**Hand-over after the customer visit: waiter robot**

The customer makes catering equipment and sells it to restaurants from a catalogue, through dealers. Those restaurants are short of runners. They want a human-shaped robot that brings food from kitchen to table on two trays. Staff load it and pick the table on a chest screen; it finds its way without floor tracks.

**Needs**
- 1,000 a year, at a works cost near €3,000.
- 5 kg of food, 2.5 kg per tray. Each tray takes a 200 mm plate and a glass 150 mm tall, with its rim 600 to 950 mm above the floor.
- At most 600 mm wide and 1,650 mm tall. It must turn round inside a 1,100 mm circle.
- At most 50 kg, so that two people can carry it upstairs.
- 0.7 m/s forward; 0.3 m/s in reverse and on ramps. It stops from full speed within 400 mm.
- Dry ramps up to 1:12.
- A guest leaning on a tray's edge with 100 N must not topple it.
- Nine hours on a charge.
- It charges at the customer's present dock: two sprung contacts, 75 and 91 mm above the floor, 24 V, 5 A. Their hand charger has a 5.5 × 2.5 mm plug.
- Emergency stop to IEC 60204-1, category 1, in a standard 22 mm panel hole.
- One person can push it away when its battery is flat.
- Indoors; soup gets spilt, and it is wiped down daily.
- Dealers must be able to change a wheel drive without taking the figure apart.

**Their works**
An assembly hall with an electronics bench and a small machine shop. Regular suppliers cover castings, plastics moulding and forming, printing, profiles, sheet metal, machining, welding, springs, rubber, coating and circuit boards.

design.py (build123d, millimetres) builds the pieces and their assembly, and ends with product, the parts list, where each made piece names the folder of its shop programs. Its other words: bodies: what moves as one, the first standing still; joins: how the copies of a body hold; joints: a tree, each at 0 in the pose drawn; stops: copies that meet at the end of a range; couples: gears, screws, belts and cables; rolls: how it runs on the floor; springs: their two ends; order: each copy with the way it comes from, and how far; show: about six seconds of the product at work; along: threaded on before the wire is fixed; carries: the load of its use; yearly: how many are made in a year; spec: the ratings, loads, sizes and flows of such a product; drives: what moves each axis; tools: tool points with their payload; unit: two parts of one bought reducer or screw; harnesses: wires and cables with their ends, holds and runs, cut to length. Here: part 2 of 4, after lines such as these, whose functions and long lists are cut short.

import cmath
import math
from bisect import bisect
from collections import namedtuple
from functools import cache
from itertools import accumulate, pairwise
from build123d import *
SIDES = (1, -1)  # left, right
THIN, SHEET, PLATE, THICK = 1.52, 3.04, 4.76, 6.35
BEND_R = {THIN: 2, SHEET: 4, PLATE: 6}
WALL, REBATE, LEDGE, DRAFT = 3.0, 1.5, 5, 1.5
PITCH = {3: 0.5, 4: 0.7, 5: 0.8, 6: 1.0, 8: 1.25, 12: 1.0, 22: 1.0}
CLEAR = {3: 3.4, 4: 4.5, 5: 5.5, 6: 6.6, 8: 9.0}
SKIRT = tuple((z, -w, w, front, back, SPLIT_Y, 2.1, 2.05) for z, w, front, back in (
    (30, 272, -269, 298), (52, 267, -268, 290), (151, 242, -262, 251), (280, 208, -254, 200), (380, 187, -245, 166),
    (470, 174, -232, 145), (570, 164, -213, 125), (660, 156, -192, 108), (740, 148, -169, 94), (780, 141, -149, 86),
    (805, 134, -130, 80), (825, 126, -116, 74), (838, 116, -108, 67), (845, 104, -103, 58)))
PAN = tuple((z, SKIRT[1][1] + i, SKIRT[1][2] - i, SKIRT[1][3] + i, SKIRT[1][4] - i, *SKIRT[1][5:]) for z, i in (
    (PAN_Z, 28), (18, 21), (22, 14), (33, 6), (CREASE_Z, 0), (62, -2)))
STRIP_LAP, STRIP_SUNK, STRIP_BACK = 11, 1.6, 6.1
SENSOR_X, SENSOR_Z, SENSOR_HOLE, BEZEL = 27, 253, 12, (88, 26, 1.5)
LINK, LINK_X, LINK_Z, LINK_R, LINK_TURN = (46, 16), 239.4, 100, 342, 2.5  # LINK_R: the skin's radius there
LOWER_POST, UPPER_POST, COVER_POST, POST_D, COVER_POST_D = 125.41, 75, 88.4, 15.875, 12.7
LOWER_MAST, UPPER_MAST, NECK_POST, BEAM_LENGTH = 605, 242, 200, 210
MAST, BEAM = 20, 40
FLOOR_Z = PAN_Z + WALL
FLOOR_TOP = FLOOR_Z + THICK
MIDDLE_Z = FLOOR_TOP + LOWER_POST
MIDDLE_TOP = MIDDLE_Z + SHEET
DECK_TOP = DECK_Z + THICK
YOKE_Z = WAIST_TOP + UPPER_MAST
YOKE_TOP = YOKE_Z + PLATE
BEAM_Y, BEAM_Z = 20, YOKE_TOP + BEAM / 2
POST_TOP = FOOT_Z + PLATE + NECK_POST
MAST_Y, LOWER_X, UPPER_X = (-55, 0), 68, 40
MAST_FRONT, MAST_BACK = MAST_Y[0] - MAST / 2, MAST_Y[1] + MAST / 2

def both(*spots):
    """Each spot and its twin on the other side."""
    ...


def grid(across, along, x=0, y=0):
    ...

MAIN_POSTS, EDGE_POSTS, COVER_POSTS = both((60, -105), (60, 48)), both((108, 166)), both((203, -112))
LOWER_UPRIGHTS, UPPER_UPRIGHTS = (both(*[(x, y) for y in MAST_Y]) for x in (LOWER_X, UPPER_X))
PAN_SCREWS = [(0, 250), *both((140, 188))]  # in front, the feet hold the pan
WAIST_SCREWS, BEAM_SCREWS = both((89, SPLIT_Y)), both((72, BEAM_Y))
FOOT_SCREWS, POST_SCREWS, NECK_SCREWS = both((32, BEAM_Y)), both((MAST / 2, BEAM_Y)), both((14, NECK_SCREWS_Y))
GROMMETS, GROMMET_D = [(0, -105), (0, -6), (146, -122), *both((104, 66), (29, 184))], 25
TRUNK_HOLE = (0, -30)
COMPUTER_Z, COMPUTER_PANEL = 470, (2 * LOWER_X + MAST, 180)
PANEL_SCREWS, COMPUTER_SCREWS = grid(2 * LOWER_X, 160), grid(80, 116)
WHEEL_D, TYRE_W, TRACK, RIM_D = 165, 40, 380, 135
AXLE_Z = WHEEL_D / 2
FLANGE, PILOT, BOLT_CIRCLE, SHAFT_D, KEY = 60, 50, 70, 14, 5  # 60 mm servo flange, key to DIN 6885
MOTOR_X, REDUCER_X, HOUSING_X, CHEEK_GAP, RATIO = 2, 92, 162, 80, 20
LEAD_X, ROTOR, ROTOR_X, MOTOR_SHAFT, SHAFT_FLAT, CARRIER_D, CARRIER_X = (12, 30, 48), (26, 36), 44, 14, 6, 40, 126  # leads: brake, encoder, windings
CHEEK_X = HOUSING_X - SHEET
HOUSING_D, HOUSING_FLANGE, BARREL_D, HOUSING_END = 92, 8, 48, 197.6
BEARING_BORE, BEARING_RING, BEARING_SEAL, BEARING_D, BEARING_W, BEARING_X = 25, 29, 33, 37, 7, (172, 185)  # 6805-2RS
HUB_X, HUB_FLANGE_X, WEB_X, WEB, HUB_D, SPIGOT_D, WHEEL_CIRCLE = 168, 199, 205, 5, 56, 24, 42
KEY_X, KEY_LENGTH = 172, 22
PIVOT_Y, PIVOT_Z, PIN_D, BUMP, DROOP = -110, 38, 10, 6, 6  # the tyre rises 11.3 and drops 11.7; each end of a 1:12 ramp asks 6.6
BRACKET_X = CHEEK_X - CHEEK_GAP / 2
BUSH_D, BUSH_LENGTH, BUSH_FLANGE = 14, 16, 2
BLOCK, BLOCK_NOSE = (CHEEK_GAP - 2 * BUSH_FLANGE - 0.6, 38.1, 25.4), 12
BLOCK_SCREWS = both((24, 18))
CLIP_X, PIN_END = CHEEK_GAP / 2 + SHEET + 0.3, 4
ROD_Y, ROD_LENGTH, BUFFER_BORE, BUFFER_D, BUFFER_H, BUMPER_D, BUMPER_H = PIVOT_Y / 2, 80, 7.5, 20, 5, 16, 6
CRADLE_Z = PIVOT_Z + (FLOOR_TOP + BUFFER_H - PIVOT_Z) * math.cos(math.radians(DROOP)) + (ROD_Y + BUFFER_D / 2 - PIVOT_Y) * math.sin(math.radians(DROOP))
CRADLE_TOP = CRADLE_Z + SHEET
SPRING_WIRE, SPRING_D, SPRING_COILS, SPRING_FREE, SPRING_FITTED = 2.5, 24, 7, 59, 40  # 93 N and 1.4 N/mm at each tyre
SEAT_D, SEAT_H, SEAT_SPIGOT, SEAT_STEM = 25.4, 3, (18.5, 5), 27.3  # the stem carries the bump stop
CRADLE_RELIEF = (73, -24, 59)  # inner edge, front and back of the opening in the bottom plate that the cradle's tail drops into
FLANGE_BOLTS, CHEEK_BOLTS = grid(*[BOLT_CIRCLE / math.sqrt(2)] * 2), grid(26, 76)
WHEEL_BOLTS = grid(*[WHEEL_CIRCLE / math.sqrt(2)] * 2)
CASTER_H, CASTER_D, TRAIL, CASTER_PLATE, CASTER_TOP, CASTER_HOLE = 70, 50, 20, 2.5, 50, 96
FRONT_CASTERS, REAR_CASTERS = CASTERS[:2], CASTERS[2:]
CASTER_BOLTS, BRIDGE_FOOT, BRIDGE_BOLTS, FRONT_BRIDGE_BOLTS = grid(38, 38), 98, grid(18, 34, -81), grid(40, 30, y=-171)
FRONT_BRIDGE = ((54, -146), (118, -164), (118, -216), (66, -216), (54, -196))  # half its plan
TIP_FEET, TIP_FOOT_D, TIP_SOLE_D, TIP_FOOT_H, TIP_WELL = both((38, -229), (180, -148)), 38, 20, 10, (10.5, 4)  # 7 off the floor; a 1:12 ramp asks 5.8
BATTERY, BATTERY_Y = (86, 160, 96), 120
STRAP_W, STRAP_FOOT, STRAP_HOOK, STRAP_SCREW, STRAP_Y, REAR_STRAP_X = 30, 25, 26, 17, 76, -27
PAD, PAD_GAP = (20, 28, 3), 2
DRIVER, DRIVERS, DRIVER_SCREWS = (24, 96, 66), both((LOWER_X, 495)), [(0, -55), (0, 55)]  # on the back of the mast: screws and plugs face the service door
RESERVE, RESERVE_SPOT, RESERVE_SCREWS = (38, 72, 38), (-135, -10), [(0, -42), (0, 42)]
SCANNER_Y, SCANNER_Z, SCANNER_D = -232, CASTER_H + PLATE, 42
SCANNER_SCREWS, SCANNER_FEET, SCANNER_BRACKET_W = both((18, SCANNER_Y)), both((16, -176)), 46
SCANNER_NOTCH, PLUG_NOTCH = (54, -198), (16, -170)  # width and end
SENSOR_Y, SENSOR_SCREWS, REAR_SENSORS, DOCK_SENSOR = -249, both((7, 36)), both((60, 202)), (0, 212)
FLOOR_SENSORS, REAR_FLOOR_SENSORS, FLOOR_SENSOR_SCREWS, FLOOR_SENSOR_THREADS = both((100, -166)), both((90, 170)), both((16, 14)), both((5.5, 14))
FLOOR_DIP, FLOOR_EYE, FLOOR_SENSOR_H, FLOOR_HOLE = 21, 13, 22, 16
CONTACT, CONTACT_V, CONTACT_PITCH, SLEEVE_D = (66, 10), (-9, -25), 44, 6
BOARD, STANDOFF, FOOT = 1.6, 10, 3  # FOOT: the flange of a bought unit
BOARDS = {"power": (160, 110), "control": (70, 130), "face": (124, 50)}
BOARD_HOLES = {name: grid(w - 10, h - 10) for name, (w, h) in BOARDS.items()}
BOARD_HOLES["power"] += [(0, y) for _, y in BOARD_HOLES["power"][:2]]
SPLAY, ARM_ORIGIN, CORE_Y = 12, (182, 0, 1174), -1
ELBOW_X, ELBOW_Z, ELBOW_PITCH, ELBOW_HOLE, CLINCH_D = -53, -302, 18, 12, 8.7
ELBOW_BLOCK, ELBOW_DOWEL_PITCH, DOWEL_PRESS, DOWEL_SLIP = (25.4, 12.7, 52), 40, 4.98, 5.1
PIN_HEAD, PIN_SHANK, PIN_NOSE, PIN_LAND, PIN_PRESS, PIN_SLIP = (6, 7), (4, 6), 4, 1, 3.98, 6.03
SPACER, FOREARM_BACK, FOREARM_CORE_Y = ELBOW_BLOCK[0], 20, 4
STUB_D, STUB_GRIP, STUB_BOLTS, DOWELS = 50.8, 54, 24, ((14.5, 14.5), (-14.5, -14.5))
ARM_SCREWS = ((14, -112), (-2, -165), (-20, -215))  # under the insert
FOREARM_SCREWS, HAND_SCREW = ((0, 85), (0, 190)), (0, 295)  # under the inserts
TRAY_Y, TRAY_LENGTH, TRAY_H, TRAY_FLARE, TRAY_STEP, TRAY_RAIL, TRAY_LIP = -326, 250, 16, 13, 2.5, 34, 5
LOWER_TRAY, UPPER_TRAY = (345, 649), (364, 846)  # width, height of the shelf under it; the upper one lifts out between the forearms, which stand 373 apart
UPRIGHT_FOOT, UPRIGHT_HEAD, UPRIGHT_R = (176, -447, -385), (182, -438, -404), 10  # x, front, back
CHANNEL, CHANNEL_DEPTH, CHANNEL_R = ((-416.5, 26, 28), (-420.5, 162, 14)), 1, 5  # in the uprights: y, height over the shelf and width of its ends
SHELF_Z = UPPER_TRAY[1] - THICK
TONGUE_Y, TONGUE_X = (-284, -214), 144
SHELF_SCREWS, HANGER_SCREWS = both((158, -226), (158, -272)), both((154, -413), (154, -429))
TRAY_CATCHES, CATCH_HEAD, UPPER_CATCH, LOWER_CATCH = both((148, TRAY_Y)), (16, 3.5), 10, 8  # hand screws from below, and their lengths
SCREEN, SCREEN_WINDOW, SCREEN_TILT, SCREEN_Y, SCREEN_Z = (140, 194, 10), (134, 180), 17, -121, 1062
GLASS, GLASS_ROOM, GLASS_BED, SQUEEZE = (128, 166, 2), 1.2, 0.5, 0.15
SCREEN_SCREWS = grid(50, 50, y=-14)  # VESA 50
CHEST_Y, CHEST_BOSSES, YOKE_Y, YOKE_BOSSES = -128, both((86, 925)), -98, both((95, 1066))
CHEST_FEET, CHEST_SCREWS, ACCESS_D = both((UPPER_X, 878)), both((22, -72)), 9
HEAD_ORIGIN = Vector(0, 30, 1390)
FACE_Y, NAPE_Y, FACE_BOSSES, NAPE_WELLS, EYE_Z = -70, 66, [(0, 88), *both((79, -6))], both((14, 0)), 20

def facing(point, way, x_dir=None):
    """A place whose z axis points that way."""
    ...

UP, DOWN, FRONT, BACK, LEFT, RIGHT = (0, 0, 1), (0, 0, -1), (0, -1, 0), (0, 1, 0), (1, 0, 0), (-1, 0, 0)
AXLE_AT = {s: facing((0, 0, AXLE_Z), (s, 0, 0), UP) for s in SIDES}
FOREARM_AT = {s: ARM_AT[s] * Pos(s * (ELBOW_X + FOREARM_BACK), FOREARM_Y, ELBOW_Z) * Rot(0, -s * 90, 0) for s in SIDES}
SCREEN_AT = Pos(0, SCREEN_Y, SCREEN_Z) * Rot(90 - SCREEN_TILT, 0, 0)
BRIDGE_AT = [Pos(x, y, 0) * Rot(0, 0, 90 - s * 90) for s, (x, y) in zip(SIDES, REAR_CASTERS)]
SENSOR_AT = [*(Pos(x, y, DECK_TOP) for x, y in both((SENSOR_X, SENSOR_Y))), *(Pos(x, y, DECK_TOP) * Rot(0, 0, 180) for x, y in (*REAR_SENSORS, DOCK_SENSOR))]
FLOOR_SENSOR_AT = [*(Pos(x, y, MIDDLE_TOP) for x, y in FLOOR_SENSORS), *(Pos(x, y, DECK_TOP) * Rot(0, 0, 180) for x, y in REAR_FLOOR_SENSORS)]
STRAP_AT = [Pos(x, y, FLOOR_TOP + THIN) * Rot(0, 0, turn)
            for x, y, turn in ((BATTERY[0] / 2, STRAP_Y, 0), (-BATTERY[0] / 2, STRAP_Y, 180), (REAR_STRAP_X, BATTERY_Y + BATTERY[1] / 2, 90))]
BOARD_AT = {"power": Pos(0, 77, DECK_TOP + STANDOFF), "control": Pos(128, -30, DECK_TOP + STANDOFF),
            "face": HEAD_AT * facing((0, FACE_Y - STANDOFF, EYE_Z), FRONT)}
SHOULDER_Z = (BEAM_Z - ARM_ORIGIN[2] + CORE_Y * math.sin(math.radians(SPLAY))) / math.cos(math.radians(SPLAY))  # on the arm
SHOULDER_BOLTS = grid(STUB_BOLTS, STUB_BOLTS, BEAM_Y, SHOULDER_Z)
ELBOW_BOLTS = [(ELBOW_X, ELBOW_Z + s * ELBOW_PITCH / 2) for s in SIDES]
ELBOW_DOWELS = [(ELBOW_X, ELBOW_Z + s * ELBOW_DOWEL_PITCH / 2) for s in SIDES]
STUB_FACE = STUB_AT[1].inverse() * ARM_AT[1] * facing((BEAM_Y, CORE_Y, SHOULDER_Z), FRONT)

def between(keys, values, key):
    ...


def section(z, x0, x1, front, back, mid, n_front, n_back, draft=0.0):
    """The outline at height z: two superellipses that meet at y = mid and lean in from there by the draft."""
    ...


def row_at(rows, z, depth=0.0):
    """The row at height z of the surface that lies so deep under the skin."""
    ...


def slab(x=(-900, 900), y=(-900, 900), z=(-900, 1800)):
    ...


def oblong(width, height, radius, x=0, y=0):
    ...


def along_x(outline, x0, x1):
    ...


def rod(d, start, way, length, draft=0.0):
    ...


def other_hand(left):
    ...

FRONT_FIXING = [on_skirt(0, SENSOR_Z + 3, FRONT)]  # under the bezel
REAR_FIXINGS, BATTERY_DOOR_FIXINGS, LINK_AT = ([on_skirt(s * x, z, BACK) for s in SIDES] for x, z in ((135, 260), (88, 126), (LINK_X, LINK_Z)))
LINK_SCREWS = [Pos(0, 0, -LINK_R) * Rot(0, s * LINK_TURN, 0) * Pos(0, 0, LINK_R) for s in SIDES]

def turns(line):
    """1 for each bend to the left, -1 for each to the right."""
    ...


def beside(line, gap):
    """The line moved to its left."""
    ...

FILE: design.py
def bent(line, thick=SHEET, radius=None):
    """The side view of a bent sheet."""
    middle = (radius or BEND_R[thick]) + thick / 2
    with BuildSketch() as sketch:
        with BuildLine():
            left = FilletPolyline(beside(line, thick / 2), radius=[middle - turn * thick / 2 for turn in turns(line)])
            right = FilletPolyline(beside(line, -thick / 2), radius=[middle + turn * thick / 2 for turn in turns(line)])
            Line(left @ 0, right @ 0)
            Line(left @ 1, right @ 1)
        make_face()
    return sketch.sketch


def caster_step(x):
    """A sheet that rises from the bottom plate beside a caster at x, and reaches out over it."""
    riser = x - (CASTER_HOLE + PLATE) / 2
    return [(riser, FLOOR_TOP + PLATE / 2), (riser, CASTER_H + PLATE / 2), (x + CASTER_TOP / 2 + 1, CASTER_H + PLATE / 2)]


def side_view(place, *points):
    """y and z of points that are given at a place."""
    return [tuple((place * Pos(p)).position)[1:] for p in points]


HALF = SHEET / 2
BRIDGE_LINE = [(-BRIDGE_FOOT, FLOOR_TOP + PLATE / 2), *caster_step(0)]
FRONT_BRIDGE_LINE = [(s * x, z) for s in SIDES[::-1] for x, z in caster_step(FRONT_CASTERS[0][0])[::s]]
SCANNER_LINE = [(SCANNER_Y - 16, SCANNER_Z - HALF), (SCANNER_NOTCH[1] - 6, SCANNER_Z - HALF), (SCANNER_NOTCH[1] - 6, FLOOR_Z - HALF), (SCANNER_FEET[0][1] + 10, FLOOR_Z - HALF)]
LINK_SUNK = WALL + 0.4 + HALF
LINK_ENDS = [(screw_at * Pos(s * (LINK[0] / 2 - LINK_R * math.radians(LINK_TURN)), 0, -LINK_SUNK)).position for s, screw_at in zip(SIDES, LINK_SCREWS)]
LINK_LINE = [(LINK_ENDS[1].X, LINK_ENDS[1].Z), (0, (LINK_R - LINK_SUNK) / math.cos(math.radians(LINK_TURN)) - LINK_R), (LINK_ENDS[0].X, LINK_ENDS[0].Z)]
HOOK_Z = BATTERY[2] + PAD_GAP
STRAP_LINE = [(-STRAP_HOOK, HOOK_Z + THIN / 2), (0.5 + THIN / 2, HOOK_Z + THIN / 2), (0.5 + THIN / 2, THIN / 2), (STRAP_FOOT, THIN / 2)]
LIP_Y = BATTERY_Y - (BATTERY[1] + 5 + THIN) / 2
BATTERY_TRAY_LINE = [(LIP_Y, 14), (LIP_Y, THIN / 2), (BATTERY_Y + BATTERY[1] / 2 + STRAP_FOOT, THIN / 2)]
CRADLE_Y, CHEEK_TOP, EYE_R = (-72, 52), 104, 10
SWING_LINE = [(BRACKET_X + s * (CHEEK_GAP / 2 + HALF), z) for s, z in ((-1, CHEEK_TOP), (-1, CRADLE_Z + HALF), (1, CRADLE_Z + HALF), (1, CHEEK_TOP))]
CHEEK_Z = CRADLE_TOP + BEND_R[SHEET]  # where the bends end
CHEEK = ((CRADLE_Y[1], CHEEK_Z), (CRADLE_Y[1], 62), (46, CHEEK_TOP), (-46, CHEEK_TOP), (PIVOT_Y - EYE_R, PIVOT_Z + EYE_R + 4), (PIVOT_Y - EYE_R, PIVOT_Z - EYE_R),
         (PIVOT_Y + EYE_R, PIVOT_Z - EYE_R), (CRADLE_Y[0] - 6, CHEEK_Z + 2), (CRADLE_Y[0], CHEEK_Z + 2), (CRADLE_Y[0], CHEEK_Z))
YOKE_LINE = [(YOKE_Y + PLATE / 2, 1054), (YOKE_Y + PLATE / 2, YOKE_Z + PLATE / 2), (BEAM_Y + BEAM / 2, YOKE_Z + PLATE / 2)]
HEAD_FLOOR = POST_TOP - HEAD_ORIGIN.Z + HALF
HEAD_LINE = [(FACE_Y + HALF, 95), (FACE_Y + HALF, HEAD_FLOOR), (NAPE_Y - HALF, HEAD_FLOOR), (NAPE_Y - HALF, 12)]
FACE_PLATE = ((24, -70), (24, -40), (85, -15), (85, 4), (62, 48), (10, 95))
SCREEN_YS, SCREEN_ZS = zip(*side_view(SCREEN_AT, (0, 0, -SCREEN[2] - HALF), (0, 1, -SCREEN[2] - HALF)))
CHEST_LINE = [(MAST_FRONT - HALF, 868), (MAST_FRONT - HALF, 900), (CHEST_Y + HALF, 900), (CHEST_Y + HALF, between(SCREEN_YS, SCREEN_ZS, CHEST_Y + HALF)),
              (between(SCREEN_ZS, SCREEN_YS, YOKE_TOP + HALF), YOKE_TOP + HALF), (-63, YOKE_TOP + HALF)]
FRAME_HALF = [(x, z - PLATE / 2) for x, z in ((UPRIGHT_FOOT[0], LOWER_TRAY[1]), (UPRIGHT_HEAD[0], SHELF_Z), (TONGUE_X, SHELF_Z))]
UPRIGHT_LINE = [(TONGUE_X, FRAME_HALF[0][1]), *FRAME_HALF]
TONGUE_TIP = (FOREARM_AT[1].inverse() * Pos(TONGUE_X, 0, SHELF_Z - HALF)).position
TONGUE_Z = [TONGUE_TIP.Z - y for y in TONGUE_Y[::-1]]
FOREARM_LINE = [(32, FOREARM_CORE_Y + HALF), (TONGUE_TIP.X - (TONGUE_TIP.Y - FOREARM_CORE_Y - HALF) * math.tan(math.radians(SPLAY)), FOREARM_CORE_Y + HALF),
                (TONGUE_TIP.X, TONGUE_TIP.Y)]
TAB_W, TAB_FOOT, TAB_HOLE = 16, 38, 29


def tab(fixing, z):
    """A bracket from a deck's face at height z to a fixing in the wall: where it stands, and its line. Its y axis points outward."""
    wall = Plane(fixing * Pos(0, 0, -WALL - 0.25 - PLATE / 2))
    slope = (wall.origin.Z - z) / wall.y_dir.Z
    way = math.copysign(1, slope)
    place = facing(wall.origin - wall.y_dir * slope, (0, 0, way), -wall.x_dir * way)
    lean = Vector(*side_view(place.inverse(), wall.origin)[0]).normalized()
    tip = lean * (abs(slope) + 8)
    return place, [(-TAB_FOOT, PLATE / 2), (PLATE / 2 * lean.X / lean.Y, PLATE / 2), (tip.X, tip.Y)]


TABS = {  # fixings, the deck's face, the thread at the wall, the hole in the foot
    "Front bracket": (FRONT_FIXING, DECK_TOP, 3, CLEAR[4]), "Rear bracket": (REAR_FIXINGS, DECK_TOP, 4, CLEAR[4]),
    "Battery door bracket": (BATTERY_DOOR_FIXINGS, MIDDLE_Z, 4, 4)}
TAB_AT = {name: [tab(fixing, z)[0] for fixing in fixings] for name, (fixings, z, *_) in TABS.items()}
SKIRT_FEET, DOOR_FEET = ([place * Pos(0, -TAB_HOLE, 0) for name in TABS if TABS[name][1] == z for place in TAB_AT[name]] for z in (DECK_TOP, MIDDLE_Z))


def plan(places, spots=((0, 0),)):
    """x and y of spots that are given at each of the places."""
    return [tuple((place * Pos(*spot)).position)[:2] for place in places for spot in spots]


BLOCK_FEET = [(s * BRACKET_X + x, PIVOT_Y + y) for s in SIDES for x, y in BLOCK_SCREWS]
DRIVER_FEET = [(x + u, z + v) for x, z in DRIVERS for u, v in DRIVER_SCREWS]
RESERVE_FEET = plan([Pos(*RESERVE_SPOT)], RESERVE_SCREWS)
SENSOR_FEET = plan(SENSOR_AT, SENSOR_SCREWS) + plan(FLOOR_SENSOR_AT[2:], FLOOR_SENSOR_SCREWS)
FLOOR_SENSOR_FEET = plan(FLOOR_SENSOR_AT[:2], FLOOR_SENSOR_THREADS)
STRAP_FEET = plan(STRAP_AT, [(STRAP_SCREW, 0)])
BRIDGE_FEET = [*FRONT_BRIDGE_BOLTS, *plan(BRIDGE_AT, BRIDGE_BOLTS)]
RODS = both((BRACKET_X, ROD_Y))
FLOOR_THREADS = {4: [*PAN_SCREWS, *SCANNER_FEET], 5: [*BRIDGE_FEET, *STRAP_FEET, *TIP_FEET], 8: RODS}


def front_notch(width, end):
    return Face(oblong(width, 100, 3, y=end - 50))


def make_bottom_plate():
    """It is notched for the six wheels, for the cradles, and for the scanner to come out downward with its plug in."""
    with BuildPart() as part:
        with BuildSketch():
            add(Face(section(0, *row_at(PAN, FLOOR_Z, WALL)[1:])))
            with Locations(*plan(BRIDGE_AT, [(CASTER_HOLE / 2, 0)])):
                SlotCenterToCenter(CASTER_HOLE, CASTER_HOLE, mode=Mode.SUBTRACT)
            add([front_notch(*SCANNER_NOTCH), front_notch(*PLUG_NOTCH)], mode=Mode.SUBTRACT)
            with Locations(*[Pos(*spot) * Rot(0, 0, 20 * s) * Pos(0, -CASTER_HOLE / 2) for s, spot in zip(SIDES, FRONT_CASTERS)]):
                SlotCenterToCenter(CASTER_HOLE, CASTER_HOLE, 90, mode=Mode.SUBTRACT)
            with Locations(*both(((TRACK - TYRE_W) / 2 + 45, 0))):
                RectangleRounded(100, WHEEL_D, 7, mode=Mode.SUBTRACT)
            edge, front, back = CRADLE_RELIEF
            with Locations(*both((edge + 60, (front + back) / 2))):
                RectangleRounded(120, back - front, 4, mode=Mode.SUBTRACT)
        extrude(amount=THICK, dir=UP)
        with Locations(*MAIN_POSTS, *EDGE_POSTS, *BLOCK_FEET):
            Hole(CLEAR[6] / 2)
        with Locations(*COVER_POSTS):
            Hole(CLEAR[4] / 2)
        for size, spots in FLOOR_THREADS.items():
            with Locations(*spots):
                Hole(size / 2)
    return part.part


def make_middle_deck():
    """It is also the roof of the scanner slot. With the base cover off, the front floor sensors unscrew from below and come down through it on their leads."""
    with BuildPart() as part:
        with BuildSketch():
            add(Face(section(0, *row_at(SKIRT, MIDDLE_TOP, WALL + 1)[1:])))
            with Locations(*both((TRACK / 2, 0))):
                RectangleRounded(TYRE_W + 14, 140, 7, mode=Mode.SUBTRACT)
            with Locations((0, -4)):
                RectangleRounded(170, 72, 16, mode=Mode.SUBTRACT)  # motor leads
            with Locations((0, 210)):
                RectangleRounded(100, 50, 16, mode=Mode.SUBTRACT)  # battery plug, main switch and charging leads
            for width, length in ((44, 34), (21, 64)):  # the floor sensors' way out, and their view
                with Locations(*[(x, y + 4 - length / 2) for x, y in FLOOR_SENSORS]):
                    RectangleRounded(width, length, 3, mode=Mode.SUBTRACT)
            with Locations(GROMMETS[0]):
                Circle(GROMMET_D / 2, mode=Mode.SUBTRACT)
        extrude(amount=SHEET, dir=UP)
        with Locations(*MAIN_POSTS, *EDGE_POSTS):
            Hole(CLEAR[6] / 2)
        with Locations(*plan(DOOR_FEET)):
            Hole(CLEAR[4] / 2)
        with Locations(*[facing((x, y, 0), DOWN) for x, y in FLOOR_SENSOR_FEET]):
            CounterSinkHole(CLEAR[3] / 2, 3.35, counter_sink_angle=90)
    return part.part


def make_top_deck():
    with BuildPart() as part:
        with BuildSketch():
            add(Face(section(0, *row_at(SKIRT, DECK_TOP, STRIP_BACK + 2)[1:])))
            with Locations(*GROMMETS):
                Circle(GROMMET_D / 2, mode=Mode.SUBTRACT)
        extrude(amount=THICK, dir=UP)
        with Locations(*MAIN_POSTS):
            Hole(CLEAR[6] / 2)
        with Locations(*LOWER_UPRIGHTS):
            Hole(CLEAR[5] / 2)
        with Locations(*plan(SKIRT_FEET)):
            Hole(4 / 2)
        with Locations(*SENSOR_FEET, *RESERVE_FEET, *(spot for name in ("power", "control") for spot in plan([BOARD_AT[name]], BOARD_HOLES[name]))):
            Hole(3 / 2)
    return part.part


def make_waist_plate():
    with BuildPart() as part:
        with BuildSketch():
            add(Face(section(0, *SKIRT[-1][1:])))
            with Locations(TRUNK_HOLE):
                Circle(GROMMET_D / 2, mode=Mode.SUBTRACT)
        extrude(amount=PLATE, dir=UP)
        with Locations(*[(x, y, PLATE) for x, y in LOWER_UPRIGHTS]):
            CounterSinkHole(CLEAR[5] / 2, 5.6, counter_sink_angle=90)
        with Locations(*UPPER_UPRIGHTS):
            Hole(CLEAR[5] / 2)
        with Locations(*WAIST_SCREWS):
            Hole(4 / 2)
    return part.part


def make_shoulder_plate():
    with BuildPart() as part:
        extrude(Plane.YZ * bent(YOKE_LINE, PLATE), BEAM_LENGTH / 2 - 1, both=True)
        with Locations(*[(x, y, YOKE_TOP) for x, y in UPPER_UPRIGHTS]):
            CounterSinkHole(CLEAR[5] / 2, 5.6, 10, 90)
        for d, spots in ((CLEAR[6], BEAM_SCREWS), (4, CHEST_SCREWS), (GROMMET_D, [TRUNK_HOLE])):
            with Locations(*[(x, y, YOKE_TOP) for x, y in spots]):
                Hole(d / 2, 10)
        with Locations(*[facing((x, YOKE_Y, z), FRONT) for x, z in YOKE_BOSSES]):
            Hole(CLEAR[5] / 2, 10)
    return part.part


def make_neck_foot():
    with BuildPart() as part:
        with BuildSketch():
            RectangleRounded(80, BEAM, 12)
        extrude(amount=PLATE)
        with Locations(*[(x, 0) for x, _ in FOOT_SCREWS]):
            Hole(CLEAR[5] / 2)
        with Locations(*[facing((x, 0, 0), DOWN) for x, _ in POST_SCREWS]):
            CounterSinkHole(CLEAR[5] / 2, 5.6, counter_sink_angle=90)
    return part.part


def make_computer_panel():
    """It also braces the lower mast."""
    with BuildPart() as part:
        with BuildSketch():
            RectangleRounded(*COMPUTER_PANEL, 5)
        extrude(amount=PLATE)
        with Locations(*PANEL_SCREWS):
            Hole(CLEAR[5] / 2)
        with Locations(*COMPUTER_SCREWS):
            Hole(4 / 2)
    return part.part


def make_front_bridge():
    """It carries both front casters."""
    with BuildPart() as part:
        extrude(Plane.XZ * bent(FRONT_BRIDGE_LINE, PLATE), 300, dir=FRONT)
        with BuildSketch() as outline:
            Polygon(*FRONT_BRIDGE[::-1], *((-x, y) for x, y in FRONT_BRIDGE), align=None)
            fillet(outline.vertices(), 4)
            add(front_notch(*PLUG_NOTCH), mode=Mode.SUBTRACT)
        extrude(amount=100, dir=UP, mode=Mode.INTERSECT)
        for d, spots in ((CLEAR[5], FRONT_BRIDGE_BOLTS), (5, plan([Pos(*spot) for spot in FRONT_CASTERS], CASTER_BOLTS))):
            with Locations(*spots):
                Hole(d / 2, 100)
    return part.part


def make_caster_bridge():
    with BuildPart() as part:
        extrude(Plane.XZ * bent(BRIDGE_LINE, PLATE), CASTER_TOP / 2 + 1, both=True)
        with Locations(*BRIDGE_BOLTS):
            Hole(CLEAR[5] / 2, 100)
        with Locations(*CASTER_BOLTS):
            Hole(5 / 2, 100)
    return part.part


def make_scanner_bracket():
    """It is screwed under the bottom plate, and comes out downward with the scanner."""
    with BuildPart() as part:
        extrude(Plane.YZ * bent(SCANNER_LINE), SCANNER_BRACKET_W / 2, both=True)
        for size, spots in ((3, SCANNER_SCREWS), (4, SCANNER_FEET)):
            with Locations(*spots):
                Hole(CLEAR[size] / 2, 100)
    return part.part


def make_cover_link():
    """It lies behind the seam between base cover and battery door."""
    with BuildPart() as part:
        extrude(Plane.XZ * bent(LINK_LINE), LINK[1] / 2, both=True)
        with Locations(*LINK_SCREWS):
            Hole(4 / 2, 10)
    return part.part


@cache
def make_swing_bracket_left():
    """A cradle. Motor, reducer and hub slide into its notches from the side as one unit, and four screws hold them to the outer cheek."""
    with BuildPart() as part:
        extrude(Plane.XZ * bent(SWING_LINE), 100, both=True)
        add(slab(y=CRADLE_Y, z=(0, CHEEK_Z)), mode=Mode.INTERSECT)
        for x in (CHEEK_X, CHEEK_X - CHEEK_GAP - SHEET):
            with BuildSketch(Plane.YZ.offset(x)) as cheek:
                Polygon(*CHEEK, align=None)
                fillet([v for v in cheek.vertices() if v.X < PIVOT_Y + 2 * EYE_R or v.Y > CHEEK_Z + 10], 8)
                with Locations((0, AXLE_Z)):
                    RectangleRounded(FLANGE + 0.6, FLANGE + 0.6, 4, mode=Mode.SUBTRACT)
            extrude(amount=SHEET)
        with BuildSketch(Plane.XY.offset(CRADLE_Z)):
            with Locations((BRACKET_X, ROD_Y)):
                SlotOverall(12, 9.5, rotation=90)  # guide bolt
        extrude(amount=SHEET, mode=Mode.SUBTRACT)
        with Locations(AXLE_AT[1] * Pos(0, 0, CHEEK_X)), Locations(*CHEEK_BOLTS):
            Hole(5 / 2, 10)
        with Locations(facing((BRACKET_X, PIVOT_Y, PIVOT_Z), (1, 0, 0))):
            Hole(PIN_D / 2, CHEEK_GAP)
    return part.part


def make_swing_bracket_right():
    return other_hand(make_swing_bracket_left())


def make_battery_tray():
    with BuildPart() as part:
        extrude(Plane.YZ * bent(BATTERY_TRAY_LINE, THIN), BATTERY[0] / 2, both=True)
        with BuildSketch():
            with Locations((0, STRAP_Y)):
                Rectangle(BATTERY[0] + 2 * STRAP_FOOT, STRAP_W)
        extrude(amount=THIN)
        with Locations(*STRAP_FEET):
            Hole(CLEAR[5] / 2)
    return part.part


def make_battery_strap():
    """Three hook over the battery. With the rear one off, it slides out from under the others."""
    with BuildPart() as part:
        extrude(Plane.XZ * bent(STRAP_LINE, THIN), STRAP_W / 2, both=True)
        with Locations((STRAP_SCREW, 0)):
            Hole(CLEAR[5] / 2)
    return part.part


def wall_bracket(name):
    fixings, z, screw, foot = TABS[name]
    place, line = tab(fixings[0], z)
    with BuildPart() as part:
        extrude(Plane.YZ * bent(line, PLATE), TAB_W / 2, both=True)
        with Locations((0, -TAB_HOLE)):
            Hole(foot / 2, 5)
        with Locations(place.inverse() * fixings[0]):
            Hole(screw / 2, 10)
    return part.part


def make_front_bracket():
    return wall_bracket("Front bracket")


def make_rear_bracket():
    return wall_bracket("Rear bracket")


def make_battery_door_bracket():
    return wall_bracket("Battery door bracket")


def make_chest_bracket():
    with BuildPart() as part:
        extrude(Plane.YZ * bent(CHEST_LINE), 100, both=True)
        with BuildSketch(Plane.XZ):
            with Locations((0, SCREEN_Z)):
                Rectangle(2 * UPPER_X + MAST, 500)
            with Locations((0, CHEST_BOSSES[0][1])):
                RectangleRounded(2 * CHEST_BOSSES[0][0] + 18, 24, 6)
        extrude(amount=200, mode=Mode.INTERSECT)
        with Locations(*[facing((x, CHEST_Y, z), FRONT) for x, z in CHEST_BOSSES], *[facing((x, MAST_FRONT, z), FRONT) for x, z in CHEST_FEET]):
            Hole(CLEAR[5] / 2, 6)
        with Locations(*[(x, y, YOKE_TOP) for x, y in CHEST_SCREWS]):
            Hole(CLEAR[4] / 2, 6)
        with Locations(SCREEN_AT * Pos(0, 0, -SCREEN[2])):
            with Locations(*SCREEN_SCREWS):
                Hole(CLEAR[4] / 2, 6)
            with Locations(SOCKETS["Touch screen"]["video"][1][:2]):
                Hole(12, 6)
    return part.part


def make_head_bracket():
    with BuildPart() as part:
        extrude(Plane.YZ * bent(HEAD_LINE), 100, both=True)
        with BuildSketch(Plane.XZ) as outline:
            Polygon(*FACE_PLATE, *((-x, z) for x, z in FACE_PLATE[::-1]), align=None)
            fillet(outline.vertices().filter_by_position(Axis.Y, -50, 100), 5)
        extrude(amount=100, both=True, mode=Mode.INTERSECT)
        add([slab(x=sorted((s * FACE_PLATE[0][0], s * 200)), y=(0, 200)) for s in SIDES], mode=Mode.SUBTRACT)
        with Locations(*[facing((x, FACE_Y, z), FRONT) for x, z in FACE_BOSSES]):
            Hole(CLEAR[4] / 2, 6)
        with Locations(*[facing((x, NAPE_Y, z), BACK) for x, z in NAPE_WELLS]):
            Hole(3 / 2, 6)
        with Locations(*[(x, y - HEAD_ORIGIN.Y, HEAD_FLOOR) for x, y in POST_SCREWS]):
            Hole(CLEAR[5] / 2, 6)
        with Locations(*[(x, y - HEAD_ORIGIN.Y, HEAD_FLOOR) for x, y in NECK_SCREWS]):
            Hole(CLEAR[4] / 2, 6)
        with Locations((0, -32, HEAD_FLOOR)):
            Hole(10, 6)  # face cable
        with Locations(facing((0, FACE_Y, EYE_Z), FRONT)):
            Hole(20, 6)  # its plug
            with Locations(*BOARD_HOLES["face"]):
                Hole(3 / 2, 6)
    return part.part


def make_arm_core():
    with BuildPart() as part:
        with BuildSketch() as outline:
            Polygon((BEAM_Y - 27, SHOULDER_Z + 24), (BEAM_Y - 29, SHOULDER_Z - 30), (ELBOW_X - 15, ELBOW_Z + 10), (ELBOW_X - 15, ELBOW_Z - 29),
                    (ELBOW_X + 15, ELBOW_Z - 29), (BEAM_Y + 27, SHOULDER_Z - 50), (BEAM_Y + 27, SHOULDER_Z + 24), align=None)
            fillet(outline.vertices(), 12)
        extrude(amount=PLATE / 2, both=True)
        with Locations(*SHOULDER_BOLTS, *ELBOW_BOLTS):
            Hole(CLEAR[6] / 2)
        with Locations(*ELBOW_DOWELS):
            Hole(PIN_SLIP / 2)
        with Locations(*ARM_SCREWS):
            Hole(4.8 / 2)
    return part.part


@cache
def make_forearm_core_left():
    """Its tongue reaches through the inner shell and carries the upper shelf."""
    first, last = TONGUE_Z
    with BuildPart() as part:
        extrude(bent(FOREARM_LINE), 320, dir=UP)
        with BuildSketch(Plane.XZ) as outline:
            Polygon((26, 12), (30, 70), (30, last), (12, HAND_SCREW[1] + 12), (-12, HAND_SCREW[1] + 12), (-18, last), (-60, last), (-60, first),
                    (-26, first), (-26, 12), align=None)
            fillet(outline.vertices().filter_by_position(Axis.X, -30, 40), 5)
        extrude(amount=120, both=True, mode=Mode.INTERSECT)
        add([slab(y=(FOREARM_CORE_Y + 10, 200), z=ends) for ends in ((0, first), (last, 400))], mode=Mode.SUBTRACT)
        for d, spots in ((CLINCH_D, both((ELBOW_PITCH / 2, FOREARM_BACK))), (PIN_SLIP, both((ELBOW_DOWEL_PITCH / 2, FOREARM_BACK))),
                         (CLEAR[4], [*FOREARM_SCREWS, HAND_SCREW])):
            with Locations(*[facing((x, FOREARM_CORE_Y, z), FRONT) for x, z in spots]):
                Hole(d / 2, 6)
        with Locations(*[FOREARM_AT[1].inverse() * Pos(x, y, SHELF_Z) for x, y in SHELF_SCREWS if x > 0]):
            Hole(CLEAR[5] / 2, 6)
    return part.part


def make_forearm_core_right():
    return other_hand(make_forearm_core_left())


def shelf_window(width):
    inset = 2 * (TRAY_FLARE + TRAY_RAIL) - 1.5
    return Face(oblong(width - inset, TRAY_LENGTH - inset, 17, y=TRAY_Y))


def make_upper_shelf():
    with BuildPart() as part:
        with BuildSketch():
            with Locations((0, TRAY_Y)):
                RectangleRounded(UPPER_TRAY[0] - 2 * TRAY_FLARE, TRAY_LENGTH - 2 * TRAY_FLARE, 8)
            add(shelf_window(UPPER_TRAY[0]), mode=Mode.SUBTRACT)
        extrude(amount=THICK)
        with Locations(*TRAY_CATCHES):
            Hole(CLEAR[6] / 2)  # the tray's inserts reach into it
        with Locations(*SHELF_SCREWS, *HANGER_SCREWS):
            Hole(5 / 2)
    return part.part


def make_tray_frame():
    """The lower shelf. The feet of the uprights lie in its front corners, where they are TIG butt welded and dressed flush."""
    width, z = LOWER_TRAY
    _, front, foot_back = UPRIGHT_FOOT
    back = TRAY_Y + TRAY_LENGTH / 2 - TRAY_FLARE
    with BuildPart() as part:
        with BuildSketch(Plane.XY.offset(z)):
            with Locations((0, (front + back) / 2)):
                RectangleRounded(width - 2 * TRAY_FLARE - 2, back - front, 8)
            add(shelf_window(width), mode=Mode.SUBTRACT)
            with Locations(*both((TONGUE_X + 20, front))):
                Rectangle(40, 2 * (foot_back - front), mode=Mode.SUBTRACT)
        extrude(amount=-PLATE)
        with Locations(*[(x, y, z) for x, y in TRAY_CATCHES]):
            Hole(CLEAR[6] / 2, 6)
    return part.part


def bent_upright():
    """The left one, tapered from its foot to its hanger."""
    z = LOWER_TRAY[1]
    (_, foot_front, foot_back), (_, head_front, head_back) = UPRIGHT_FOOT, UPRIGHT_HEAD
    low, high = z + TRAY_H, SHELF_Z - TRAY_H
    with BuildPart() as part:
        extrude(Plane.XZ * bent(UPRIGHT_LINE, PLATE, UPRIGHT_R), 500, dir=FRONT)
        with BuildSketch(Plane.YZ):
            Polygon((foot_front, z - 10), (foot_back, z - 10), (foot_back, low), (head_back, high), (head_back, SHELF_Z + 10),
                    (head_front, SHELF_Z + 10), (head_front, high), (foot_front, low), align=None)
        extrude(amount=200, mode=Mode.INTERSECT)
        with Locations(*[(x, y, SHELF_Z) for x, y in HANGER_SCREWS if x > 0]):
            Hole(CLEAR[5] / 2, 6)
    return part.part


UPRIGHT_LEAN = math.degrees(math.atan2(UPRIGHT_HEAD[0] - UPRIGHT_FOOT[0], SHELF_Z - LOWER_TRAY[1]))
UPRIGHT_AT = {s: Pos(s * FRAME_HALF[0][0], 0, FRAME_HALF[0][1]) * Rot(0, s * UPRIGHT_LEAN, 0) * Pos(s * PLATE / 2, 0, 0) for s in SIDES}  # on their outer faces


def channel():
    with BuildSketch(Plane.YZ) as sketch:
        Polygon(*[(y + s * width / 2, z) for s in SIDES for y, z, width in CHANNEL[::s]], align=None)
        fillet(sketch.vertices(), CHANNEL_R)
    return sketch.sketch


@cache
def make_tray_upright_left():
    with BuildPart() as part:
        add(bent_upright())
        extrude(UPRIGHT_AT[1] * channel(), CHANNEL_DEPTH, both=True, mode=Mode.SUBTRACT)
    return part.part


def make_tray_upright_right():
    return other_hand(make_tray_upright_left())


def make_charging_contact():
    with BuildPart() as part:
        with BuildSketch():
            SlotOverall(*CONTACT)
        extrude(amount=PLATE)
        with Locations(*both((CONTACT_PITCH / 2, 0))):
            Hole(4 / 2)
    return part.part


# ======== Profiles and turned pieces
def turned(*points):
    """A body about z from its diameters and heights."""
    with BuildPart() as part:
        with BuildSketch(Plane.XZ):
            with BuildLine():
                Polyline([(d / 2, z) for d, z in points], close=True)
            make_face()
        revolve(axis=Axis.Z)
    return part.part


def tapped(size, depth):
    """A blind tapped hole below z = 0, with the tap drill's run-out and point."""
    core, drilled = size - PITCH[size], depth + 4
    return turned((0, 0), (size, 0), (size, -depth), (core, -depth), (core, -drilled), (0, -drilled - 0.3 * core))


# T-slots, as half width and depth: slot 6 of the 20 series, slot 8 of the 40 series
T_SLOT = {MAST: ((3.1, -1), (3.1, 1.8), (5.5, 1.8), (5.5, 3.4), (2.8, 6.1)), BEAM: ((4.1, -1), (4.1, 4.3), (10, 4.3), (10, 7.5), (5, 12.5))}
END_THREAD, BEAM_THREAD, DOWEL_D, DOWEL_LENGTH, POST_THREAD = 14, 22, 5, 16, 15


def slotted(size, cells=1):
    """The section of a T-slot profile, so many squares long."""
    half = [(w, size / 2 - deep) for w, deep in T_SLOT[size]]
    middles = [size * (k - (cells - 1) / 2) for k in range(cells)]
    slots = [*(Pos(x, 0) * Rot(0, 0, turn) for x in middles for turn in (0, 180)), Pos(middles[0], 0) * Rot(0, 0, 90), Pos(middles[-1], 0) * Rot(0, 0, -90)]
    with BuildSketch() as sketch:
        RectangleRounded(size * cells, size, 1.5)
        with Locations(*slots):
            Polygon(*half[::-1], *((-w, v) for w, v in half), align=None, mode=Mode.SUBTRACT)
        with Locations(*[(x, 0) for x in middles]):
            Circle((4.2 if size == MAST else 6.8) / 2, mode=Mode.SUBTRACT)
        if cells == 2:
            RectangleRounded(5.4, 16, 1, mode=Mode.SUBTRACT)
        if size == BEAM:
            with Locations(*grid(*[2 * DOWELS[0][0]] * 2)):
                Circle(4.2 / 2, mode=Mode.SUBTRACT)
    return sketch.sketch


def upright(length, cells=1):
    with BuildPart() as part:
        extrude(slotted(MAST, cells), length, dir=UP)
        with Locations(*[(MAST * (k - (cells - 1) / 2), 0, z) for k in range(cells) for z in (0, length)]):
            Hole(5 / 2, END_THREAD)
    return part.part


def make_lower_upright():
    return upright(LOWER_MAST)


def make_upper_upright():
    return upright(UPPER_MAST)


def make_neck_post():
    return upright(NECK_POST, 2)


def make_shoulder_beam():
    with BuildPart() as part:
        extrude(Plane.YZ * slotted(BEAM), BEAM_LENGTH / 2, both=True)
        with Locations(*[facing((s * BEAM_LENGTH / 2, 0, 0), (s, 0, 0), (0, s, 0)) for s in SIDES]):
            Hole(8 / 2, BEAM_THREAD)
            with Locations(*DOWELS):
                Hole(DOWEL_PRESS / 2, DOWEL_LENGTH / 2 + 1)
    return part.part

def make_shoulder_stub():
    """Bolted and dowelled to the beam's end; its slanted face splays the arm."""
    with BuildPart() as part:
        with BuildSketch(Plane.YZ):
            Circle(STUB_D / 2)
            Circle(CLEAR[8] / 2, mode=Mode.SUBTRACT)
        extrude(amount=110)
        split(bisect_by=Plane(STUB_FACE), keep=Keep.BOTTOM)
        add(rod(15, (STUB_GRIP, 0, 0), (1, 0, 0), 60), mode=Mode.SUBTRACT)
        with Locations(*[facing((0, y, z), (-1, 0, 0)) for y, z in DOWELS]):
            Hole(DOWEL_SLIP / 2, DOWEL_LENGTH / 2 + 1)
        with Locations(*[STUB_FACE * Pos(u, v) for u, v in grid(STUB_BOLTS, STUB_BOLTS)]):
            add(tapped(6, POST_THREAD), mode=Mode.SUBTRACT)
    return part.part


def post(d, length, screw):
    with BuildPart() as part:
        with BuildSketch():
            Circle(d / 2)
        extrude(amount=length)
        chamfer(part.edges().filter_by(GeomType.CIRCLE), 0.5)
        with Locations(facing((0, 0, 0), DOWN), (0, 0, length)):
            add(tapped(screw, POST_THREAD), mode=Mode.SUBTRACT)
    return part.part


def make_lower_post():
    return post(POST_D, LOWER_POST, 6)


def make_upper_post():
    return post(POST_D, UPPER_POST, 6)


def make_cover_post():
    return post(COVER_POST_D, COVER_POST, 4)


def ring(outer, bore, height, z=0):
    with BuildPart() as part:
        with BuildSketch(Plane.XY.offset(z)):
            Circle(outer / 2)
            if bore:
                Circle(bore / 2, mode=Mode.SUBTRACT)
        extrude(amount=height)
    return part.part


BEARING_GAP = BEARING_X[1] - BEARING_X[0] - BEARING_W
BEARING_END = BEARING_X[1] + BEARING_W
OUTER_SPACER, INNER_SPACER, THRUST_RING = (36.8, 33), (28.5, 25.1), 1
CIRCLIP_X = BEARING_END + THRUST_RING


def make_elbow_block():
    """Two screws clamp it between the cores; two pins in each face, pressed in up to their shoulders, carry the trays' moment."""
    with BuildPart() as part:
        Box(*ELBOW_BLOCK)
        for d, pitch in ((CLEAR[6], ELBOW_PITCH), (PIN_PRESS, ELBOW_DOWEL_PITCH)):
            with Locations(*[facing((0, 0, s * pitch / 2), LEFT) for s in SIDES]):
                Hole(d / 2, SPACER)
    return part.part


def make_outer_spacer():
    return ring(*OUTER_SPACER, BEARING_GAP)


def make_inner_spacer():
    return ring(*INNER_SPACER, BEARING_GAP)


def make_thrust_ring():
    """It bears on the outer ring only, and keeps the circlip's lugs off the inner ring and the seal."""
    return ring(*OUTER_SPACER, THRUST_RING)


def make_spring():
    return ring(SPRING_D, SPRING_D - 2 * SPRING_WIRE, SPRING_FITTED)


SEAT_OUTSIDE = ((BUMPER_D - 1, SEAT_H + SEAT_STEM), (BUMPER_D, SEAT_H + SEAT_STEM - 0.5), (BUMPER_D, SEAT_H + SEAT_SPIGOT[1] + 3),
                (SEAT_SPIGOT[0], SEAT_H + SEAT_SPIGOT[1]), (SEAT_SPIGOT[0], SEAT_H), (SEAT_D, SEAT_H))


def make_spring_seat():
    return turned(*SEAT_OUTSIDE, (SEAT_D, 0), (8.4, 0), (8.4, SEAT_OUTSIDE[0][1]))


TIP_OUTSIDE = ((TIP_SOLE_D, TIP_FOOT_H), (TIP_FOOT_D, TIP_WELL[1]), (TIP_FOOT_D, 0))


def make_anti_tip_foot():
    """It catches the robot if that is pushed forward or sideways over its casters; its cone rides up a sill."""
    well_d, floor = TIP_WELL
    return turned(*TIP_OUTSIDE, (CLEAR[5], 0), (CLEAR[5], floor), (well_d, floor), (well_d, TIP_FOOT_H))


BORE_GROOVE, HUB_GROOVE, PIN_GROOVE = (39, 1.6), (23.9, 1.3), (8, 1.1)  # DIN 472 37, DIN 471 25, DIN 6799 8
HOUSING_OUTSIDE = ((BARREL_D - 1, HOUSING_END), (BARREL_D, HOUSING_END - 0.5), (BARREL_D, HOUSING_X + HOUSING_FLANGE + 2),
                   (BARREL_D + 4, HOUSING_X + HOUSING_FLANGE), (HOUSING_D, HOUSING_X + HOUSING_FLANGE))
THROAT_D, THROAT, PLIER_ROOM = 35, 2.5, 42  # the hub's circlip opens to 34.2 on its way in
HOUSING_BORE = ((BEARING_D + 1, HOUSING_END), (BEARING_D, HOUSING_END - 0.5), (BEARING_D, BEARING_X[0]), (THROAT_D, BEARING_X[0]), (THROAT_D, BEARING_X[0] - THROAT))
HOUSING_PILOT = ((PILOT + 1, HOUSING_X), (PILOT, HOUSING_X + 0.5), (PILOT, HOUSING_X + 3.5), (PLIER_ROOM, HOUSING_X + 3.5), (PLIER_ROOM, BEARING_X[0] - THROAT))


def make_bearing_housing():
    with BuildPart() as part:
        add(turned(*HOUSING_OUTSIDE, (HOUSING_D, HOUSING_X), *HOUSING_PILOT, *HOUSING_BORE[::-1]))
        add(ring(BORE_GROOVE[0], 0, BORE_GROOVE[1], CIRCLIP_X), mode=Mode.SUBTRACT)
        with Locations(*[(x, y, HOUSING_X) for x, y in (*FLANGE_BOLTS, *CHEEK_BOLTS)]):
            Hole(CLEAR[5] / 2, 20)
    return part.part


JOURNAL_D = BEARING_BORE + 0.01  # k6
HUB_SHOULDER = 27  # it turns inside the lugs of the bore's circlip, which leave 28
HUB_JOURNAL = ((JOURNAL_D - 1, HUB_X), (JOURNAL_D, HUB_X + 1), (JOURNAL_D, BEARING_END), (HUB_SHOULDER, BEARING_END), (HUB_SHOULDER, HUB_FLANGE_X), (HUB_D, HUB_FLANGE_X))
HUB_SPIGOT = ((SPIGOT_D - 1.05, WEB_X + 4), (SPIGOT_D - 0.05, WEB_X + 3.5), (SPIGOT_D - 0.05, WEB_X), (HUB_D, WEB_X))
KEYWAY_TOP = SHAFT_D / 2 + 2.3


def make_wheel_hub():
    with BuildPart() as part:
        add(turned(*HUB_JOURNAL, *HUB_SPIGOT[::-1], (SHAFT_D, HUB_SPIGOT[0][1]), (SHAFT_D, HUB_X + 0.5), (SHAFT_D + 1, HUB_X)))
        add(ring(JOURNAL_D + 2, *HUB_GROOVE, BEARING_X[0] - HUB_GROOVE[1]), mode=Mode.SUBTRACT)
        add(slab((0, KEYWAY_TOP), (-KEY / 2, KEY / 2)), mode=Mode.SUBTRACT)
        with Locations(*[(x, y, WEB_X) for x, y in WHEEL_BOLTS]):
            Hole(5 / 2, 10)
    return part.part


def make_pivot_pin():
    with BuildPart() as part:
        Cylinder((PIN_D - 0.05) / 2, 2 * (CLIP_X + PIN_END))
        chamfer(part.edges().filter_by(GeomType.CIRCLE), 0.8)
        for z in (CLIP_X, -CLIP_X - PIN_GROOVE[1]):
            add(ring(PIN_D + 2, *PIN_GROOVE, z), mode=Mode.SUBTRACT)
    return part.part


def make_pivot_block():
    with BuildPart() as part:
        with Locations((0, -BLOCK_NOSE)):
            Box(*BLOCK, align=(Align.CENTER, Align.MIN, Align.MIN))
        with Locations(facing((0, 0, PIVOT_Z - FLOOR_TOP), (1, 0, 0))):
            Hole(BUSH_D / 2)
        chamfer(part.edges().filter_by(GeomType.CIRCLE), 0.5)
        with Locations(*[facing((x, y, 0), DOWN) for x, y in BLOCK_SCREWS]):
            add(tapped(6, POST_THREAD), mode=Mode.SUBTRACT)
    return part.part


# ======== Circuit boards
def board(name):
    with BuildPart() as part:
        with BuildSketch():
            Rectangle(*BOARDS[name])
        extrude(amount=BOARD)
        with Locations(*BOARD_HOLES[name]):
            Hole(3.2 / 2)
    return part.part


def make_power_board():
    return board("power")


def make_control_board():
    return board("control")


def make_face_board():
    return board("face")


# ======== Bought units
# Their sockets: plug, middle of the mouth, the way out, width and height of the opening
SOCKETS = {
    "Battery": {"out": ("XT60", (0, 72, BATTERY[2]), UP, (16, 8.6))},
    "Servo driver": {"motor": ("MR30", (0, -DRIVER[1] / 2, 14), FRONT, (12.3, 6.1)), "encoder": ("JST PHD 2x5", (0, -DRIVER[1] / 2, 29), FRONT, (12.6, 5.6)),
                     "can": ("JST XH 4", (0, -DRIVER[1] / 2, 44), FRONT, (12.9, 6.3)), "supply": ("XT30", (0, -DRIVER[1] / 2, 59), FRONT, (10.8, 5.8))},
    "Ultrasonic sensor": {"port": ("JST PH 4", (0, 30, 18), BACK, (10.4, 5))},
    "Dock receiver": {"port": ("JST PH 4", (0, 30, 18), BACK, (10.4, 5))},
    "Floor sensor": {"port": ("JST PH 3", (0, 18, FLOOR_SENSOR_H), UP, (8.4, 5))},
    "Laser scanner": {"port": ("USB-C", (0, 25, 20), BACK, (9, 3.4))},
    "Navigation computer": {"supply": ("JST VH 2", (32, -50, 20), FRONT, (8.4, 9)), "usb": ("USB-A", (0, -50, 24), FRONT, (13, 5.6)),
                            "serial": ("JST XH 3", (-30, -50, 20), FRONT, (10.4, 6.2)), "lan": ("RJ45", (0, 50, 20), BACK, (11.9, 6.9))},
    "Interface computer": {"supply": ("JST VH 2", (16, -16, 0), DOWN, (8.4, 9)), "lan": ("RJ45", (-4, -14, 0), DOWN, (11.9, 6.9)),
                           "microphone": ("JST GH 2", (-21, -16, 0), DOWN, (5, 4.6)), "video": ("USB-C", (0, 10, 0), DOWN, (9, 3.4)),
                           "speaker": ("JST PH 2", (-18, 20, 0), DOWN, (6.4, 5)), "face": ("JST PH 5", (17, 20, 0), DOWN, (12.4, 5))},
    "Touch screen": {"video": ("USB-C", (0, -22, -SCREEN[2]), DOWN, (9, 3.4))},
}
ON_BASE = (Align.CENTER, Align.CENTER, Align.MIN)


def sockets(unit):
    return [facing(at, out) * slab((-w / 2, w / 2), (-h / 2, h / 2), (-7 if plug == "USB-C" else -13, 1)) for plug, at, out, (w, h) in SOCKETS[unit].values()]


def make_servomotor():
    with BuildPart() as part:
        with BuildSketch(Plane.XY.offset(MOTOR_X)):
            RectangleRounded(FLANGE, FLANGE, 5)
        extrude(amount=REDUCER_X - MOTOR_X)
        with Locations(*[(x, y, MOTOR_X) for x, y in grid(FLANGE, FLANGE)]):
            Box(20, 20, REDUCER_X - MOTOR_X - 7, align=ON_BASE, mode=Mode.SUBTRACT)
        add(ring(PILOT - 0.04, 0, 3, REDUCER_X))
        add([rod(12, (0, 0, z), (1, 0, 0), FLANGE / 2 + 6) for z in LEAD_X])
        add([ring(MOTOR_SHAFT + 0.1, 0, 40, REDUCER_X - 30), ring(ROTOR[0] + 1, 0, ROTOR[1] + 0.2, ROTOR_X - 0.1)], mode=Mode.SUBTRACT)
        with Locations(*[(x, y, REDUCER_X) for x, y in FLANGE_BOLTS]):
            Hole(CLEAR[4] / 2, 10)
    return part.part


def make_motor_shaft():
    with BuildPart() as part:
        add([ring(ROTOR[0], 0, ROTOR[1], ROTOR_X), ring(MOTOR_SHAFT, 0, REDUCER_X + 25 - ROTOR_X, ROTOR_X)])
        add(slab(x=(SHAFT_FLAT, 10), z=(REDUCER_X + 4, 200)), mode=Mode.SUBTRACT)
    return part.part


def make_reducer():
    with BuildPart() as part:
        for z, length in ((REDUCER_X, 24), (HOUSING_X - 14, 14)):
            with BuildSketch(Plane.XY.offset(z)):
                RectangleRounded(FLANGE, FLANGE, 5)
            extrude(amount=length)
        add(ring(FLANGE - 2, 0, HOUSING_X - REDUCER_X, REDUCER_X))
        add(ring(PILOT - 0.04, 0, 3, HOUSING_X))
        add([ring(PILOT, 0, 3.5, REDUCER_X), ring(22.1, 0, 30, REDUCER_X)], mode=Mode.SUBTRACT)
        add([ring(17.1, 0, 100, REDUCER_X), ring(CARRIER_D + 1, 0, 20.2, CARRIER_X - 6.1)], mode=Mode.SUBTRACT)
        for z, size in ((REDUCER_X, 4), (HOUSING_X, 5)):
            with Locations(*[(x, y, z) for x, y in FLANGE_BOLTS]):
                Hole(size / 2, 12)
    return part.part


def make_reducer_input():
    with BuildPart() as part:
        add(turned((0, REDUCER_X + 5), (22, REDUCER_X + 5), (22, CARRIER_X - 6), (27, CARRIER_X - 6), (27, CARRIER_X - 0.2), (0, CARRIER_X - 0.2)))
        add(ring(MOTOR_SHAFT, 0, 26, REDUCER_X) - slab(x=(SHAFT_FLAT, 10)), mode=Mode.SUBTRACT)
    return part.part


def key_shape():
    return Pos(SHAFT_D / 2 - 3, 0, KEY_X + KEY_LENGTH / 2) * along_x(oblong(KEY, KEY_LENGTH, 2.4), 0, KEY)


def make_key():
    with BuildPart() as part:
        add(key_shape())
    return part.part


def make_reducer_output():
    with BuildPart() as part:
        add(ring(CARRIER_D, 0, 14, CARRIER_X))
        add(turned((0, CARRIER_X), (17, CARRIER_X), (17, HOUSING_X + 5), (SHAFT_D, HOUSING_X + 5), (SHAFT_D, HOUSING_X + 34), (SHAFT_D - 2, HOUSING_X + 35), (0, HOUSING_X + 35)))
        add(key_shape(), mode=Mode.SUBTRACT)
    return part.part


def make_wheel_rim():
    near, far = (TRACK - TYRE_W) / 2, (TRACK + TYRE_W) / 2
    with BuildPart() as part:
        add(ring(RIM_D, RIM_D - 10, far - near, near))
        add(ring(RIM_D - 5, SPIGOT_D, WEB, WEB_X))
        with Locations((0, 0, WEB_X)):
            with PolarLocations(45, 6):
                Hole(11, 10)
            with Locations(*WHEEL_BOLTS):
                Hole(CLEAR[5] / 2, 10)
    return part.part


def make_tyre():
    with BuildPart() as part:
        add(ring(WHEEL_D, RIM_D, TYRE_W, (TRACK - TYRE_W) / 2))
        fillet(part.edges().filter_by(GeomType.CIRCLE).group_by(SortBy.RADIUS)[-1], 7)
    return part.part


def make_caster_plate():
    with BuildPart() as part:
        with BuildSketch(Plane.XY.offset(CASTER_H)):
            RectangleRounded(CASTER_TOP, CASTER_TOP, 5)
            with Locations(*CASTER_BOLTS):
                Circle(CLEAR[5] / 2, mode=Mode.SUBTRACT)
        extrude(amount=-CASTER_PLATE)
        add(turned((0, CASTER_H - 1), (38, CASTER_H - 1), (38, 62), (10, 62), (10, 54.8), (16, 54.8), (16, 53), (0, 53)))  # race and king pin
    return part.part


def make_caster_fork():
    with BuildPart() as part:
        add(ring(38, 10.1, 7, 54.9))
        for x in (10.5, -13):
            with BuildSketch(Plane.YZ.offset(x)):
                Polygon((-13, 56), (TRAIL - 7, 19), (TRAIL + 7, 19), (TRAIL + 7, 30), (13, 56), align=None)
            extrude(amount=2.5)
        add(rod(6, (-14, TRAIL, CASTER_D / 2), (1, 0, 0), 28))
    return part.part


def make_caster_wheel():
    with BuildPart() as part:
        Cylinder(CASTER_D / 2, 20.6)
        fillet(part.edges().filter_by(GeomType.CIRCLE), 5)
        Hole(6.1 / 2)
    return part.part


def make_battery():
    with BuildPart() as part:
        Box(*BATTERY, align=ON_BASE)
        fillet(part.edges().filter_by(Axis.Y), 4)
        add(sockets("Battery"), mode=Mode.SUBTRACT)
        add([rod(5, Vector(SOCKETS["Battery"]["out"][1]) + (x, 0, 0), DOWN, 14) for x in (3.6, -3.6)])
    return part.part


def cased(unit, size, flange, screws, screw):
    """A box on a flange, with its sockets."""
    with BuildPart() as part:
        with BuildSketch():
            RectangleRounded(*flange, 3)
            with Locations(*screws):
                Circle(CLEAR[screw] / 2, mode=Mode.SUBTRACT)
        extrude(amount=FOOT)
        with BuildSketch():
            RectangleRounded(*size[:2], 2)
        extrude(amount=size[2])
        if unit in SOCKETS:
            add(sockets(unit), mode=Mode.SUBTRACT)
    return part.part


def make_servo_driver():
    return cased("Servo driver", DRIVER, (DRIVER[0], 124), DRIVER_SCREWS, 5)


def make_reserve_battery():
    return cased("Reserve battery", RESERVE, (RESERVE[0], 94), RESERVE_SCREWS, 3)


def make_navigation_computer():
    with BuildPart() as part:
        add(cased("Navigation computer", (110, 100, 44), (110, 128), COMPUTER_SCREWS, 4))
        with Locations((0, 0, 36)), GridLocations(8, 0, 13, 1):
            Box(5, 110, 10, align=ON_BASE, mode=Mode.SUBTRACT)  # fins
    return part.part


def make_interface_computer():
    return cased("Interface computer", (66, 64, 18), (100, 64), both((UPPER_X, 0)), 5)


def make_loudspeaker():
    with BuildPart() as part:
        add(cased("Loudspeaker", (66, 36, 26), (100, 20), both((UPPER_X, 0)), 5))
        with Locations(*both((16, 0, 26))):
            add(turned((0, 0), (28, 0), (10, -5), (0, -3)), mode=Mode.SUBTRACT)
    return part.part


def make_microphone():
    with BuildPart() as part:
        add(cased("Microphone", (60, 14, 12), (100, 14), both((UPPER_X, 0)), 5))
        with Locations(*both((20, 0, 12))):
            Hole(2, 2)
    return part.part


def pane(room, depth):
    return Pos(0, 0, -depth / 2) * Box(GLASS[0] + 2 * room, GLASS[1] + 2 * room, depth, mode=Mode.PRIVATE)


def make_touch_screen():
    with BuildPart() as part:
        with BuildSketch():
            RectangleRounded(*SCREEN[:2], 4)
        extrude(amount=-SCREEN[2])
        add(pane(GLASS_ROOM, GLASS[2] + GLASS_BED), mode=Mode.SUBTRACT)
        with Locations(*[(u, v, -SCREEN[2]) for u, v in SCREEN_SCREWS]):
            Hole(4 / 2, 6.5)
        add(sockets("Touch screen"), mode=Mode.SUBTRACT)
    return part.part


def make_screen_glass():
    with BuildPart() as part:
        with BuildSketch():
            Rectangle(*GLASS[:2])
        extrude(amount=-GLASS[2])
    return part.part


def make_screen_gasket():
    with BuildPart() as part:
        add(pane(GLASS_ROOM, GLASS[2] + GLASS_BED))
        add([pane(-SQUEEZE, GLASS[2] - SQUEEZE), pane(-LEDGE, SCREEN[2])], mode=Mode.SUBTRACT)
    return part.part


def make_laser_scanner():
    with BuildPart() as part:
        with BuildSketch():
            RectangleRounded(50, 50, 6)
        extrude(amount=38)
        add(turned((0, 38), (SCANNER_D, 38), (SCANNER_D, 70), (SCANNER_D - 4, 74), (0, 74)))
        add(sockets("Laser scanner"), mode=Mode.SUBTRACT)
        with Locations(*[(x, 0) for x, _ in SCANNER_SCREWS]):
            Hole(3 / 2, 7)
    return part.part


def deck_sensor(unit, nose):
    with BuildPart() as part:
        add([slab((-12, 12), (10, 30), (0, 28)), slab((-12, 12), (30, 41), (0, FOOT)), rod(nose, (0, 0, SENSOR_Z - DECK_TOP), BACK, 10)])
        with Locations(*SENSOR_SCREWS):
            Hole(CLEAR[3] / 2)
        add(sockets(unit), mode=Mode.SUBTRACT)
    return part.part


def make_ultrasonic_sensor():
    return deck_sensor("Ultrasonic sensor", 10)


def make_dock_receiver():
    return deck_sensor("Dock receiver", 9)
